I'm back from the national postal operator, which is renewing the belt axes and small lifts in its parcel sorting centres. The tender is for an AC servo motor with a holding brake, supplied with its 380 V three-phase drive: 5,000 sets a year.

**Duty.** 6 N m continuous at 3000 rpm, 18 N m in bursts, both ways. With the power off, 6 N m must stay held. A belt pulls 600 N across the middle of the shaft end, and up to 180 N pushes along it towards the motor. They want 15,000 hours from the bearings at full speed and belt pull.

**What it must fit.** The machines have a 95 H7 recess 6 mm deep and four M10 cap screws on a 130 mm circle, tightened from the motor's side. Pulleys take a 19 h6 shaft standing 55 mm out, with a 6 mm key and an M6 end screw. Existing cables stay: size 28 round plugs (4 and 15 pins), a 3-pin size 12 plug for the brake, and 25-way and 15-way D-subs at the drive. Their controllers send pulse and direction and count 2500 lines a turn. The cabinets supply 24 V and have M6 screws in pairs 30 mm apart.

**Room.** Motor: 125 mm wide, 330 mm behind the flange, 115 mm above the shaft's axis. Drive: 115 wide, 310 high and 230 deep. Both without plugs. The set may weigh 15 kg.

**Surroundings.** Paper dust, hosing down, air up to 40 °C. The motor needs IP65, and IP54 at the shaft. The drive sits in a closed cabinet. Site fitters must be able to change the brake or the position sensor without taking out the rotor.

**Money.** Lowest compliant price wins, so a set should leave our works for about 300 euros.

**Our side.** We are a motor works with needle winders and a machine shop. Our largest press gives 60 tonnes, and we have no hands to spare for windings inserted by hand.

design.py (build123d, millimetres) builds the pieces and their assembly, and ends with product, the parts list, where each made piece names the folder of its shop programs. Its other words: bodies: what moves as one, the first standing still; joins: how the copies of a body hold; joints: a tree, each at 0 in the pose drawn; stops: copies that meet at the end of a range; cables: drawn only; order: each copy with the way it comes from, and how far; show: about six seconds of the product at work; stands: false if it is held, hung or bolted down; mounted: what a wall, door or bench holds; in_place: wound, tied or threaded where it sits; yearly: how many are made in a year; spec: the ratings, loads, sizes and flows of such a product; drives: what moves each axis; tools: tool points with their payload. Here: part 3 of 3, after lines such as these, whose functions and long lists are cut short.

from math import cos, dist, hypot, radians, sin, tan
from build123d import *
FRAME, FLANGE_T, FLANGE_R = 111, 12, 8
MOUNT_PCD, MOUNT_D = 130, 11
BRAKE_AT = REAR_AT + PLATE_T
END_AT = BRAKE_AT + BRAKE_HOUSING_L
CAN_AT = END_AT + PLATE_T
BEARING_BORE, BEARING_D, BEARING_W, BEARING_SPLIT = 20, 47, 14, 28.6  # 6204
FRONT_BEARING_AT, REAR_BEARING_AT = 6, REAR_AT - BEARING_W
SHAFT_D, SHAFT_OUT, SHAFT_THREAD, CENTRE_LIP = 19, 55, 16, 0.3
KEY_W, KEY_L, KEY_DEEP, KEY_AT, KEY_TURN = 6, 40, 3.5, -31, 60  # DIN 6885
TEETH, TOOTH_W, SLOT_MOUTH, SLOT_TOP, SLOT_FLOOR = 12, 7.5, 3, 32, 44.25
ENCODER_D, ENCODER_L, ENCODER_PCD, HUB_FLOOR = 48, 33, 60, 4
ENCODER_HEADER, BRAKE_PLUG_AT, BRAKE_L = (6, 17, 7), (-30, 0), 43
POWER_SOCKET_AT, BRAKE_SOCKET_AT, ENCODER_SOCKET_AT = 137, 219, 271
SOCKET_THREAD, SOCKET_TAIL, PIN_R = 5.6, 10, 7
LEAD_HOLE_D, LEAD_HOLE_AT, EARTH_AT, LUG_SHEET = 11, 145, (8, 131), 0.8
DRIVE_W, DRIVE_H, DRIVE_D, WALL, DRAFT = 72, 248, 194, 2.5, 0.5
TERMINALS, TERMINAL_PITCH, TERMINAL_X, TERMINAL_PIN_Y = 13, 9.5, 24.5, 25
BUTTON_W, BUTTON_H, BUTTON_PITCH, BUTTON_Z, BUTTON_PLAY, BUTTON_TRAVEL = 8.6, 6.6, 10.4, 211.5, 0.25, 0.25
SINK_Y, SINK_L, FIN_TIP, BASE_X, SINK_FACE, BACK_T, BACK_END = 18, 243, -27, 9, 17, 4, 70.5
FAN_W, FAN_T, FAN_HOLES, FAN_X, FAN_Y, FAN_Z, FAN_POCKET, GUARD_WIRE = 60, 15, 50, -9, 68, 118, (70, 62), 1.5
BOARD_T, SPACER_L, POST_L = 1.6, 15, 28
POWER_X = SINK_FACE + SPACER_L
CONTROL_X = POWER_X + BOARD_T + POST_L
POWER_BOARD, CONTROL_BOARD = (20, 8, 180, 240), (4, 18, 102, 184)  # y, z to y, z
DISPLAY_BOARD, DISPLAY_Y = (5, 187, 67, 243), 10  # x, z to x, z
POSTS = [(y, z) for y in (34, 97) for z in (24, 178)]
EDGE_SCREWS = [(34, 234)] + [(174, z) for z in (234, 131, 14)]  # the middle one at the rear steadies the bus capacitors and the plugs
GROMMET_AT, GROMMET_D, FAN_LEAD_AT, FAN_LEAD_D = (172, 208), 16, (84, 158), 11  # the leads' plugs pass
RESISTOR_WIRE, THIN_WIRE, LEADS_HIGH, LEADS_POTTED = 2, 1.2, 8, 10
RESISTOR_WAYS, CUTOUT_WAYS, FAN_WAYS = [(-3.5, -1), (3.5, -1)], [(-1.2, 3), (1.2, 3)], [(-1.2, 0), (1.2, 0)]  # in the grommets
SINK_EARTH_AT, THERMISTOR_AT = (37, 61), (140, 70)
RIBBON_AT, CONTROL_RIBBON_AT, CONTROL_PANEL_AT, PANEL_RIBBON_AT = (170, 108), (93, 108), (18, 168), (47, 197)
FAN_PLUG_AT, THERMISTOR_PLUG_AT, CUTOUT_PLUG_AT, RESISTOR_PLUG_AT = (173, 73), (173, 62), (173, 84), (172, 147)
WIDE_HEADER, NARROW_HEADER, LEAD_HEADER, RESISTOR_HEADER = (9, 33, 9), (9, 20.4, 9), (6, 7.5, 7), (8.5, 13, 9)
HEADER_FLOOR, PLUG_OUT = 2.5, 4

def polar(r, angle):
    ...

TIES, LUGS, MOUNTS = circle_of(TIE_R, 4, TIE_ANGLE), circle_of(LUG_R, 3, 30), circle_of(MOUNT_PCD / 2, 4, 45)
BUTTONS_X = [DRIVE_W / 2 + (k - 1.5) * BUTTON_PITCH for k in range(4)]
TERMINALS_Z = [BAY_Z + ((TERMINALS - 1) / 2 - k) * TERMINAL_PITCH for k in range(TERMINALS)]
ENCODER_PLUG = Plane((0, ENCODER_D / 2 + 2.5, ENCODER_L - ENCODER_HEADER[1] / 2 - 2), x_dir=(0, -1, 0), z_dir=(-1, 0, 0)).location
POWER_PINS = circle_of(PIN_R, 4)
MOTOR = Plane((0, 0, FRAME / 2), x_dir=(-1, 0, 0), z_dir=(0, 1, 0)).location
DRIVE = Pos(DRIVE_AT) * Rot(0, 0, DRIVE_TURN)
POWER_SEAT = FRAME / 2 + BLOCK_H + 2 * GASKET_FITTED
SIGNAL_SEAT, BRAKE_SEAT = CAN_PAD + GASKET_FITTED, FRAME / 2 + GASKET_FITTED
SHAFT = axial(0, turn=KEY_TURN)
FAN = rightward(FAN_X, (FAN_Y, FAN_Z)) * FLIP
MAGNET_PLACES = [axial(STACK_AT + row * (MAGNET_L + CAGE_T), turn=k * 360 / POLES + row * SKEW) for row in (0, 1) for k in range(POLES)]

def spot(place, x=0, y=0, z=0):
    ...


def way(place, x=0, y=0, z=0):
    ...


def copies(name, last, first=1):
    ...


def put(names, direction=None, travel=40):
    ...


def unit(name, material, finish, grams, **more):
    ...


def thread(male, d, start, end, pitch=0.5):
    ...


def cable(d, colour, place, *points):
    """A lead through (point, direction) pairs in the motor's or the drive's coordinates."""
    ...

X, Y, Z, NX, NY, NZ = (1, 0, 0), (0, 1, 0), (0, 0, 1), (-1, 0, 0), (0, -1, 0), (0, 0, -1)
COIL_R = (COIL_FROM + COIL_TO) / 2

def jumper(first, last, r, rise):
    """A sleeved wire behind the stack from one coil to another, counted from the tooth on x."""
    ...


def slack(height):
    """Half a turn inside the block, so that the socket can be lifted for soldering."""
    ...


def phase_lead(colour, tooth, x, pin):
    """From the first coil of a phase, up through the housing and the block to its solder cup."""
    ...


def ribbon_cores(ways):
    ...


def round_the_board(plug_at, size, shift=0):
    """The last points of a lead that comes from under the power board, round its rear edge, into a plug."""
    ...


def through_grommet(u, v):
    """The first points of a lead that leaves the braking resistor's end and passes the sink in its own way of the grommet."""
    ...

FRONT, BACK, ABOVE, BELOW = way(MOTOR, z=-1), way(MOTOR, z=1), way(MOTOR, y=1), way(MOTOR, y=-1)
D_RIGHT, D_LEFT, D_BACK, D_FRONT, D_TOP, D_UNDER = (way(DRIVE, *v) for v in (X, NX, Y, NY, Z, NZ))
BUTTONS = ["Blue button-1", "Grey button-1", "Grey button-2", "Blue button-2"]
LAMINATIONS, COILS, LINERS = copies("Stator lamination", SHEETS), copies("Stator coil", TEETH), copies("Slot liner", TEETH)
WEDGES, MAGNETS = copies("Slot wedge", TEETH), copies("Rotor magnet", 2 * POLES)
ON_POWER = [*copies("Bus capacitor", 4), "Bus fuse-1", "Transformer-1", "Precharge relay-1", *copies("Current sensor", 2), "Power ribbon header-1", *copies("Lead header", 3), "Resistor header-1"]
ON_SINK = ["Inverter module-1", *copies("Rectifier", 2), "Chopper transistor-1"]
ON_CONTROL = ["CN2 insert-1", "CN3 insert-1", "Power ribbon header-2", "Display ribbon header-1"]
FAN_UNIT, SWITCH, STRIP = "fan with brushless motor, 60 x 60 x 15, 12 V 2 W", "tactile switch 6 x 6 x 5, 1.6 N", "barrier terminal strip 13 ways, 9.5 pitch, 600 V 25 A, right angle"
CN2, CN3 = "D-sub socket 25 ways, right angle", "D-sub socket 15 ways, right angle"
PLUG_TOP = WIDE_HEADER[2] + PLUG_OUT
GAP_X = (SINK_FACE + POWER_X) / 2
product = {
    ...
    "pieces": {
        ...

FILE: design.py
        "Current sensor": unit("Hall current transducer 15 A, 5 V", "PBT", "#1f5fa8 plastic", 10),
        "Terminal strip": unit(STRIP, "PBT-GF30 V0", "black plastic", 55, threads=[thread(False, 3, [TERMINAL_X, 8, z], [TERMINAL_X, 15, z]) for z in TERMINALS_Z]),
        "Terminal screw": unit("terminal screw M3 with captive clamping plate", "steel", "nickel", 1.3, threads=[thread(True, 3, [0, 0, 0], [0, 0, -5.4])]),
        "CN2 shell": unit(CN2, "steel", "nickel", 7),
        "CN2 insert": unit(CN2, "PBT", "black plastic", 10),
        "CN3 shell": unit(CN3, "steel", "nickel", 5),
        "CN3 insert": unit(CN3, "PBT", "black plastic", 7),
        "Power ribbon header": unit("IDC connector pair, 20 ways", "PBT", "black plastic", 2.5),
        "Power ribbon plug": unit("IDC connector pair, 20 ways", "PBT", "grey plastic", 2.5),
        "Display ribbon header": unit("IDC connector pair, 10 ways", "PBT", "black plastic", 1.5),
        "Display ribbon plug": unit("IDC connector pair, 10 ways", "PBT", "grey plastic", 1.5),
        "Lead header": unit("connector pair JST XH, 2 ways", "PA6", "white plastic", 0.3),
        "Lead plug": unit("connector pair JST XH, 2 ways", "PA6", "white plastic", 0.2),
        "Resistor header": unit("connector pair JST VH, 2 ways at 7.92, 10 A", "PA6", "white plastic", 0.8),
        "Resistor plug": unit("connector pair JST VH, 2 ways at 7.92, 10 A", "PA6", "white plastic", 0.8),
        "LED display": unit("seven-segment display, 5 digits, red, common cathode", "epoxy", "#3a0c12 plastic", 4),
        "Switch body": unit(SWITCH, "PA6", "black plastic", 0.2),
        "Switch plunger": unit(SWITCH, "PA6", "black plastic", 0.05),
    },
    "bodies": {
        "frame": ["Stator housing-1"],
        "rotor": ["Shaft-1", "Rotor core-1", *copies("Balance ring", 2), *MAGNETS, "Magnet cage-1", "Magnet band-1", *copies("Bearing inner ring", 2), "Shaft key-1",
                  "Brake key-1", "Brake disc-1", "Brake circlip-1", "Encoder hub-1", "Encoder hub screw-1", "Lock washer-1"],
        "impeller": ["Fan impeller-1"],
        **{f"button {k}": [name, f"Switch plunger-{k}"] for k, name in enumerate(BUTTONS, 1)},  # a key only lies against its plunger
    },
    "joins": [
        *[[name, "Stator housing-1", "press"] for name in LAMINATIONS],  # the housing is shrunk on hot
        [LAMINATIONS[-1], "Stator housing-1", "glue"],  # class H epoxy on the whole seat and its shoulder: 300 cm2, under 0.02 MPa at peak torque
        *[[sheet, following, "press"] for sheet, following in zip(LAMINATIONS, LAMINATIONS[1:])],  # interlocked in the die
        ["End insulator-1", LAMINATIONS[0], "glue"], ["End insulator-2", LAMINATIONS[-1], "glue"],  # varnish bonds sheets, liners and coils into one
        *[[name, "End insulator-1", "glue"] for name in COILS],
        *[[liner, coil, "glue"] for liner, coil in zip(LINERS, COILS)],
        *[[wedge, liner, "glue"] for wedge, liner in zip(WEDGES, LINERS)],
        *[[name, "Shaft-1", "press"] for name in ("Rotor core-1", *copies("Balance ring", 2), *copies("Bearing inner ring", 2), "Shaft key-1", "Brake key-1")],  # core, rings and bearings go on warm
        *[[name, "Rotor core-1", "glue"] for name in (*MAGNETS, "Magnet cage-1")],
        ["Magnet band-1", "Rotor magnet-1", "glue"],
        ["Lip seal-1", "Front shield-1", "press"], ["Phase lead bush-1", "Stator housing-1", "press"], ["Fan lead bush-1", "Heat sink-1", "press"],
        ["Spring pin-1", "Rear shield-1", "press"], ["Spring pin-2", "End plate-1", "press"],
        ["Dust cap-1", "Power socket-1", "press"], ["Dust cap-2", "Encoder socket-1", "press"],
        ["Brake plug-1", "Brake field-1", "press"], ["Encoder plug-1", "Encoder body-1", "press"],  # friction locks
        ["Rating label-1", "Stator housing-1", "glue"], ["Rating label-2", "Brake housing-1", "glue"],
        *[[name, "Drive cover-1", "glue"] for name in ("Overlay-1", "Display window-1", "Type label-1", "Wiring label-1", "Rating label-3")],
        *[[name, "Power board-1", "solder"] for name in (*ON_POWER, *ON_SINK, "Terminal strip-1")],
        *[[name, "Control board-1", "solder"] for name in ON_CONTROL],
        *[[name, "Display board-1", "solder"] for name in ("LED display-1", "Display ribbon header-2", *copies("Switch body", 4))],
    ],
    "joints": [
        {"name": "shaft", "type": "hinge", "on": "frame", "moves": "rotor", "at": spot(MOTOR, z=FRONT_BEARING_AT + BEARING_W / 2), "axis": FRONT},
        {"name": "fan", "type": "hinge", "on": "frame", "moves": "impeller", "at": spot(FAN, z=FAN_T / 2), "axis": D_RIGHT},
        *[{"name": f"key {k}", "type": "slide", "on": "frame", "moves": f"button {k}", "at": spot(DRIVE, x, WALL, BUTTON_Z), "axis": D_BACK, "range": [0, BUTTON_TRAVEL]}
          for k, x in enumerate(BUTTONS_X, 1)],
    ],
    "stops": [{"joint": f"key {k}", "at": BUTTON_TRAVEL, "between": [f"Switch plunger-{k}", f"Switch body-{k}"]} for k in range(1, 5)],

    "drives": [
        {"joint": "shaft", "by": ["Stator coil-1", "Rotor magnet-1"], "rated": 6, "peak": 18, "speed": 18000, "brake": True},
        {"joint": "fan", "by": ["Fan frame-1", "Fan impeller-1"], "rated": 0.002, "peak": 0.004, "speed": 27000},
    ],
    "tools": [{"on": "Shaft-1", "at": spot(MOTOR, z=KEY_AT), "payload_kg": 60}],
    # Rails
    #   mains     3 x 380 V, 5 A, terminals R S T, through the cabinet's 10 A breaker, filter and contactor
    #   earth     terminals FG, 2.4 mm2 of copper in four layers, brass earth spacer, heat sink; the D-sub shells through a board post
    #   bus       540 V, 4 A and 12 A peak, from the two rectifiers through the 16 A fuse, the precharge resistor and its delayed relay;
    #             470 uF, with 2.3 to 3.5 A of ripple in each can, which bears 4.4 A at 300 Hz and 65 C;
    #             under 60 V in 50 s after switching off, and the charge lamp behind the vents shines until it is empty
    #   control   380 V, 0.1 A, terminals L1 L2, each through a 1 A 500 V fuse and a wirewound resistor into the flyback supply, which gives
    #             15 V 0.2 A for the gates, and 12 V 0.75 A for the fan and a regulator: 5 V 1 A for logic, display, sensors and encoder
    #   brake     24 V, 0.85 A, from the cabinet, through a relay that the BRAKE output on CN2 switches (Darlington, 50 mA, clamped)
    # Loads and sensors
    #   motor     3.6 A, 10.8 A peak: inverter module (25 A), terminals U V W, power socket, three 1 mm2 leads, coils in star
    #   brake     brake socket, two leads, brake plug
    #   encoder   line receivers at CN3, encoder socket, screened lead, encoder plug; A, B and Z go on to the machine at CN2
    #   resistor  8.5 A in pulses from 680 V: chopper transistor, the board's wire link from B1 to B2, resistor plug, two leads through the grommet;
    #             the controller times BRAKING and trips above 80 W mean, and so also on a shorted chopper or an open resistor
    #   fan       12 V rail, lead plug 1;   thermistor: controller's ADC, lead plug 2;   resistor's cut-out: TRIP loop, lead plug 3
    #   trip      a bus above 755 V or a hot resistor opens the TRIP loop, which in hardware blocks the gates and drops BRAKE and ALARM
    #   stop      the cabinet's button opens the STOP input on CN2, which blocks the gates and drops BRAKE; ALARM drops the contactor
    #   travel    the machine's home switch and its two limit switches: inputs HOME, CW and CCW on CN2
    # The cables between motor and drive are laid by the machine's builder: the sockets are capped.
    "cables": [
        *[jumper(k, k + 3, 35 + 3 * (k % 3), 5 + 2 * (k % 3)) for k in range(2, TEETH - 1)],
        *[jumper(k, k + 1, COIL_R - 2, 5) for k in (TEETH - 1, TEETH)],  # star point
        phase_lead("red", 2, 3, POWER_PINS[0]), phase_lead("yellow", 3, 0, POWER_PINS[3]), phase_lead("blue", 4, -3, POWER_PINS[2]),
        cable(2, "green", MOTOR, ((EARTH_AT[0] - 9, FRAME / 2 + 3.6, EARTH_AT[1] + 2), Y), *slack(12), ((0, POWER_SEAT - SOCKET_TAIL, POWER_SOCKET_AT - PIN_R), Y)),
        *[cable(1.4, colour, MOTOR, ((2 * v, BRAKE_SEAT - 8, BRAKE_SOCKET_AT), NY), ((30 + v, 0, BRAKE_SOCKET_AT), NY), ((0, -30 - v, BRAKE_SOCKET_AT + 3), NX),  # a turn of slack
                ((BRAKE_PLUG_AT[0] + 2, v - 9, END_AT - 6 + v), Y), ((BRAKE_PLUG_AT[0], v, BRAKE_AT + BRAKE_L + LEAD_HEADER[2] + PLUG_OUT), NZ))
          for v, colour in ((-1.25, "red"), (1.25, "black"))],
        cable(5, "black", MOTOR, (spot(Pos(0, 0, CAN_AT) * ENCODER_PLUG, z=ENCODER_HEADER[2] + PLUG_OUT), NX),
              *[((*polar(30, t), CAN_AT + ENCODER_L + rise), (*polar(1, t + 90), 0)) for t, rise in ((180, 0), (270, 5), (360, 8))],  # a turn of slack
              ((12, 26, CAN_AT + ENCODER_L + 5), (-1, 1, -0.4)), ((0, SIGNAL_SEAT - SOCKET_TAIL + 4, ENCODER_SOCKET_AT), Y)),
        *[cable(1, "grey", DRIVE, ((POWER_X + BOARD_T + PLUG_TOP - 2, RIBBON_AT[0] - 3.5, RIBBON_AT[1] + v), NY), ((CONTROL_X - 6, 135, RIBBON_AT[1] + v), NY),
                ((CONTROL_X - PLUG_TOP + 2, CONTROL_RIBBON_AT[0] + 3.5, CONTROL_RIBBON_AT[1] + v), NY)) for v in ribbon_cores(20)],
        *[cable(1, "grey", DRIVE, ((CONTROL_X - PLUG_TOP + 2, CONTROL_PANEL_AT[0] + 3.5, CONTROL_PANEL_AT[1] + v), Y), ((CONTROL_X - 4, 46 - v, 186), Z),
                ((CONTROL_X, 68, 201 + v), Y), ((CONTROL_X, 92 - v, 216), Z), ((CONTROL_X, 68, 231 - v), NY),  # a loop, for the cover to be held aside
                ((PANEL_RIBBON_AT[0] + v, DISPLAY_Y + BOARD_T + PLUG_TOP, PANEL_RIBBON_AT[1]), NY)) for v in ribbon_cores(10)],
        *[cable(THIN_WIRE, colour, DRIVE, ((FAN_X - 3, FAN_LEAD_AT[0] + u, FAN_Z + FAN_W / 2), Z), ((BASE_X - 8, FAN_LEAD_AT[0] + u, FAN_LEAD_AT[1]), X),
                ((SINK_FACE + 1.5, FAN_LEAD_AT[0] + u, FAN_LEAD_AT[1]), X), ((GAP_X - u, FAN_LEAD_AT[0] + 12, FAN_LEAD_AT[1]), Y), ((GAP_X - u, 150, 120), NZ),
                ((GAP_X - 1, 174, FAN_PLUG_AT[1] + u), Y), *round_the_board(FAN_PLUG_AT, LEAD_HEADER, u)) for (u, _), colour in zip(FAN_WAYS, ("red", "black"))],
        *[cable(THIN_WIRE, "black", DRIVE, ((SINK_FACE + 2, THERMISTOR_AT[0] + 13, THERMISTOR_AT[1] + v), Y), ((GAP_X - 2, 174, THERMISTOR_PLUG_AT[1] + v), Y),
                *round_the_board(THERMISTOR_PLUG_AT, LEAD_HEADER, 2 * v)) for v in (-0.65, 0.65)],
        *[cable(RESISTOR_WIRE, "white", DRIVE, *through_grommet(u, v), ((GAP_X + 1, GROMMET_AT[0] + u, GROMMET_AT[1] + v - 8), NZ),
                ((GAP_X - 2 + u / 3, POWER_BOARD[2] + 3, RESISTOR_PLUG_AT[1] + 10 + u), NZ), *round_the_board(RESISTOR_PLUG_AT, RESISTOR_HEADER, u)) for u, v in RESISTOR_WAYS],
        *[cable(THIN_WIRE, "blue", DRIVE, *through_grommet(u, v), ((GAP_X - 1, GROMMET_AT[0] + u, GROMMET_AT[1] + v - 6), NZ), ((GAP_X - 4, 165 + u, 150), NZ),
                ((GAP_X - 4, 165 + u, CUTOUT_PLUG_AT[1] + 12), NZ), ((GAP_X - 2, 175, CUTOUT_PLUG_AT[1] + u), Y), *round_the_board(CUTOUT_PLUG_AT, LEAD_HEADER, u)) for u, v in CUTOUT_WAYS],
    ],
    "order": [
        {"group": "stator", "steps": [
            put(LAMINATIONS[0]), *[put(name, BACK, 2) for name in LAMINATIONS[1:]],  # the blanking punch does this: the pack leaves the press whole
            put("End insulator-1", FRONT), put("End insulator-2", BACK), put(LINERS, BACK, 120), {"put": COILS, "in_place": "wound"}, put(WEDGES, BACK, 120)]},
        {"group": "flange", "steps": [
            put("Front shield-1"), put(["Bearing outer ring-1", "Bearing inner ring-1"], BACK), put("Retaining ring-1", BACK), put("Housing O-ring-1", BACK)]},
        {"group": "rotor", "steps": [
            put("Shaft-1"), put("Balance ring-2", FRONT, 200), put("Rotor core-1", FRONT, 200), put("Magnet cage-1", FRONT, 200),
            *[put(name, way(place, x=1), 10) for name, place in zip(MAGNETS, MAGNET_PLACES)],  # they are magnetised after banding
            put("Balance ring-1", FRONT, 100), {"put": ["Magnet band-1"], "in_place": "wound"},
            put(["Bearing outer ring-2", "Bearing inner ring-2"], BACK, 120), put("@flange", FRONT, 90)]},
        {"group": "rear shield", "steps": [put("Rear shield-1"), put("Spring pin-1", BACK), put("Housing O-ring-2", FRONT), put("Housing O-ring-3", BACK), put("Wave washer-1", FRONT)]},
        {"group": "end plate", "steps": [put("End plate-1"), put("Spring pin-2", BACK), put("Housing O-ring-4", FRONT), put("Cover O-ring-1", BACK)]},
        put("Stator housing-1"), put("Phase lead bush-1", ABOVE), put("@stator", FRONT, 140), put("Stator lock screw-1", ABOVE),
        put("@rotor", FRONT, 260), put(copies("Shield lock washer", 4), FRONT), put(copies("Front screw", 4), FRONT),
        put("@rear shield", BACK, 120), put(copies("Rear shield screw", 2), BACK),
        put("Brake key-1", way(SHAFT, y=-1), 80), put(["Brake field-1", "Brake disc-1"], BACK, 100),
        put(copies("Lock washer", 4, 2), BACK, 110), put(copies("Brake screw", 3), BACK, 110), put("Brake circlip-1", BACK, 60),
        # Brake and encoder sockets come from the bench with lead and plug; the brake's hangs free while its socket is screwed in.
        put("Brake housing-1", BACK, 100), put("Brake socket seal-1", ABOVE), put("Brake socket-1", ABOVE), put("Brake plug-1", BACK),
        put("@end plate", BACK), put(copies("Shield lock washer", 8, 5), BACK), put(copies("Rear screw", 4), BACK, 120),
        put(["Encoder body-1", "Encoder hub-1"], BACK), put("Lock washer-1", BACK), put("Encoder hub screw-1", BACK),
        # Phasing: direct current from U to V holds the rotor, and the encoder's case is turned to the edge of its U track before it is screwed down.
        put(copies("Encoder screw", 3), BACK, 50), put("Encoder plug-1", way(MOTOR, x=-1), 20),
        put("Encoder cover-1", BACK, 60), put(copies("Encoder cover screw", len(LUGS)), BACK, 70),
        put("Earth lug-1", ABOVE), put("Earth washer-1", ABOVE), put("Earth screw-1", ABOVE),
        put(["Socket gasket-1", "Socket gasket-3"], ABOVE), put("Socket block-1", ABOVE),
        put("Socket gasket-2", ABOVE), put(["Power socket-1", "Encoder socket-1"], ABOVE),
        put(copies("Dust cap", 2), ABOVE, 60), put(copies("Small washer", 8), ABOVE, 60), put(copies("Power socket screw", 4) + copies("Encoder socket screw", 4), ABOVE, 60),
        put("Lip seal-1", FRONT, 70), put("Shaft key-1", way(SHAFT, y=-1), 80), put(copies("Rating label", 2), ABOVE, 60),
        {"group": "power stage", "steps": [
            put("Power board-1"), put(ON_POWER, D_RIGHT), put("Terminal strip-1", D_LEFT), put(copies("Terminal screw", TERMINALS), D_FRONT)]},
        {"group": "controller", "steps": [
            put("Control board-1"), put(["CN2 insert-1", "CN2 shell-1"], D_LEFT), put(["CN3 insert-1", "CN3 shell-1"], D_LEFT),
            put(ON_CONTROL[2:], D_LEFT), put(["Power ribbon plug-2", "Display ribbon plug-1"], D_LEFT)]},
        {"group": "display", "steps": [
            put("Display board-1"), put("LED display-1", D_FRONT), *[put([f"Switch body-{k}", f"Switch plunger-{k}"], D_FRONT) for k in range(1, 5)],
            put("Display ribbon header-2", D_BACK), put("Display ribbon plug-2", D_BACK)]},
        {"group": "cover", "steps": [
            put("Drive cover-1"), put(["Overlay-1", "Type label-1"], D_FRONT), put("Display window-1", D_FRONT), put(BUTTONS, D_BACK, 200), put("@display", D_BACK, 200),
            put(copies("Display screw", 4), D_BACK, 200), put(["Wiring label-1", "Rating label-3"], D_RIGHT)]},
        put("Heat sink-1", D_RIGHT, 100), put(copies("Bracket", 2), D_BACK), put(copies("Bracket screw", 4), D_BACK), put("Grommet-1", D_LEFT, 60),
        put("Braking resistor-1", D_LEFT), put(copies("Resistor screw", 2), D_LEFT), put(["Fan frame-1", "Fan impeller-1"], D_LEFT, 20),
        put("Fan guard-1", D_LEFT, 10), put(copies("Lock washer", 13, 10), D_LEFT, 10), put(copies("Fan screw", 4), D_LEFT, 45),
        put(["Thermistor-1", "Fan lead bush-1"], D_RIGHT, 70), put(["Thermistor screw-1", "Earth spacer-1", *copies("Board spacer", len(POSTS + EDGE_SCREWS))], D_RIGHT, 70),
        # The semiconductors go on thermal grease with their screws just started, and the board comes down over their leads.
        put(ON_SINK, D_RIGHT, 70), put(copies("Lock washer", 8, 5), D_RIGHT, 70), put([*copies("Module screw", 4), "Chopper screw-1"], D_RIGHT, 70),
        put("@power stage", D_RIGHT, 70), put("Lock washer-9", D_RIGHT, 60),
        put(["Board earth screw-1", *copies("Board post", 4), *copies("Power board screw", len(EDGE_SCREWS))], D_RIGHT, 60),
        # Their screws are now tightened through the board's access holes, and only then are their leads soldered, from above.
        put([*copies("Lead plug", 3), "Resistor plug-1"], D_RIGHT), put("@controller", D_RIGHT), put(copies("Control board screw", 4), D_RIGHT),
        put("Power ribbon plug-1", D_RIGHT), {"put": ["@cover"], "path": [way(DRIVE, y=-25), way(DRIVE, x=80)]},
        put(copies("Small washer", 10, 9), D_TOP), put(copies("Cover screw", 2), D_TOP), put(copies("Small washer", 12, 11), D_UNDER), put(copies("Cover screw", 4, 3), D_UNDER),
    ],
    "show": [
        {"move": {"key 1": BUTTON_TRAVEL}, "seconds": 0.2}, {"move": {"key 1": 0, "key 4": BUTTON_TRAVEL}, "seconds": 0.2},
        {"move": {"key 4": 0, "key 2": BUTTON_TRAVEL, "fan": 180}, "seconds": 0.3},
        {"move": {"shaft": 90, "fan": 720}, "seconds": 0.7}, {"move": {"shaft": 180, "fan": 1260}, "seconds": 0.7},
        {"move": {"shaft": 1080, "fan": 2880}, "seconds": 2, "steady": True},
        {"move": {"key 2": 0, "key 3": BUTTON_TRAVEL, "fan": 3060}, "seconds": 0.3},
        {"move": {"shaft": 0, "key 3": 0, "fan": 4320}, "seconds": 1.8},
    ],
    "stands": False,  # the motor is bolted to its machine, and the drive to a cabinet's wall
    "mounted": ["Front shield-1", *copies("Bracket", 2)],
    "spec": {
        "grams": 12300,  # my estimate: 9 kg for the motor with its brake, 3.3 kg for the drive
        "volts": 380, "watts": 1800,
        "mates": [["Front shield-1", f"PCD {MOUNT_PCD}"], ["Shaft-1", "M6"]],
        "loads": [{"on": "Shaft-1", "newtons": 600, "way": BELOW, "at": spot(MOTOR, z=KEY_AT)},
                  {"on": "Shaft-1", "newtons": 180, "way": BACK, "at": spot(MOTOR, z=-SHAFT_OUT)},
                  {"joint": "shaft", "newton_metres": 18}],
    },
}
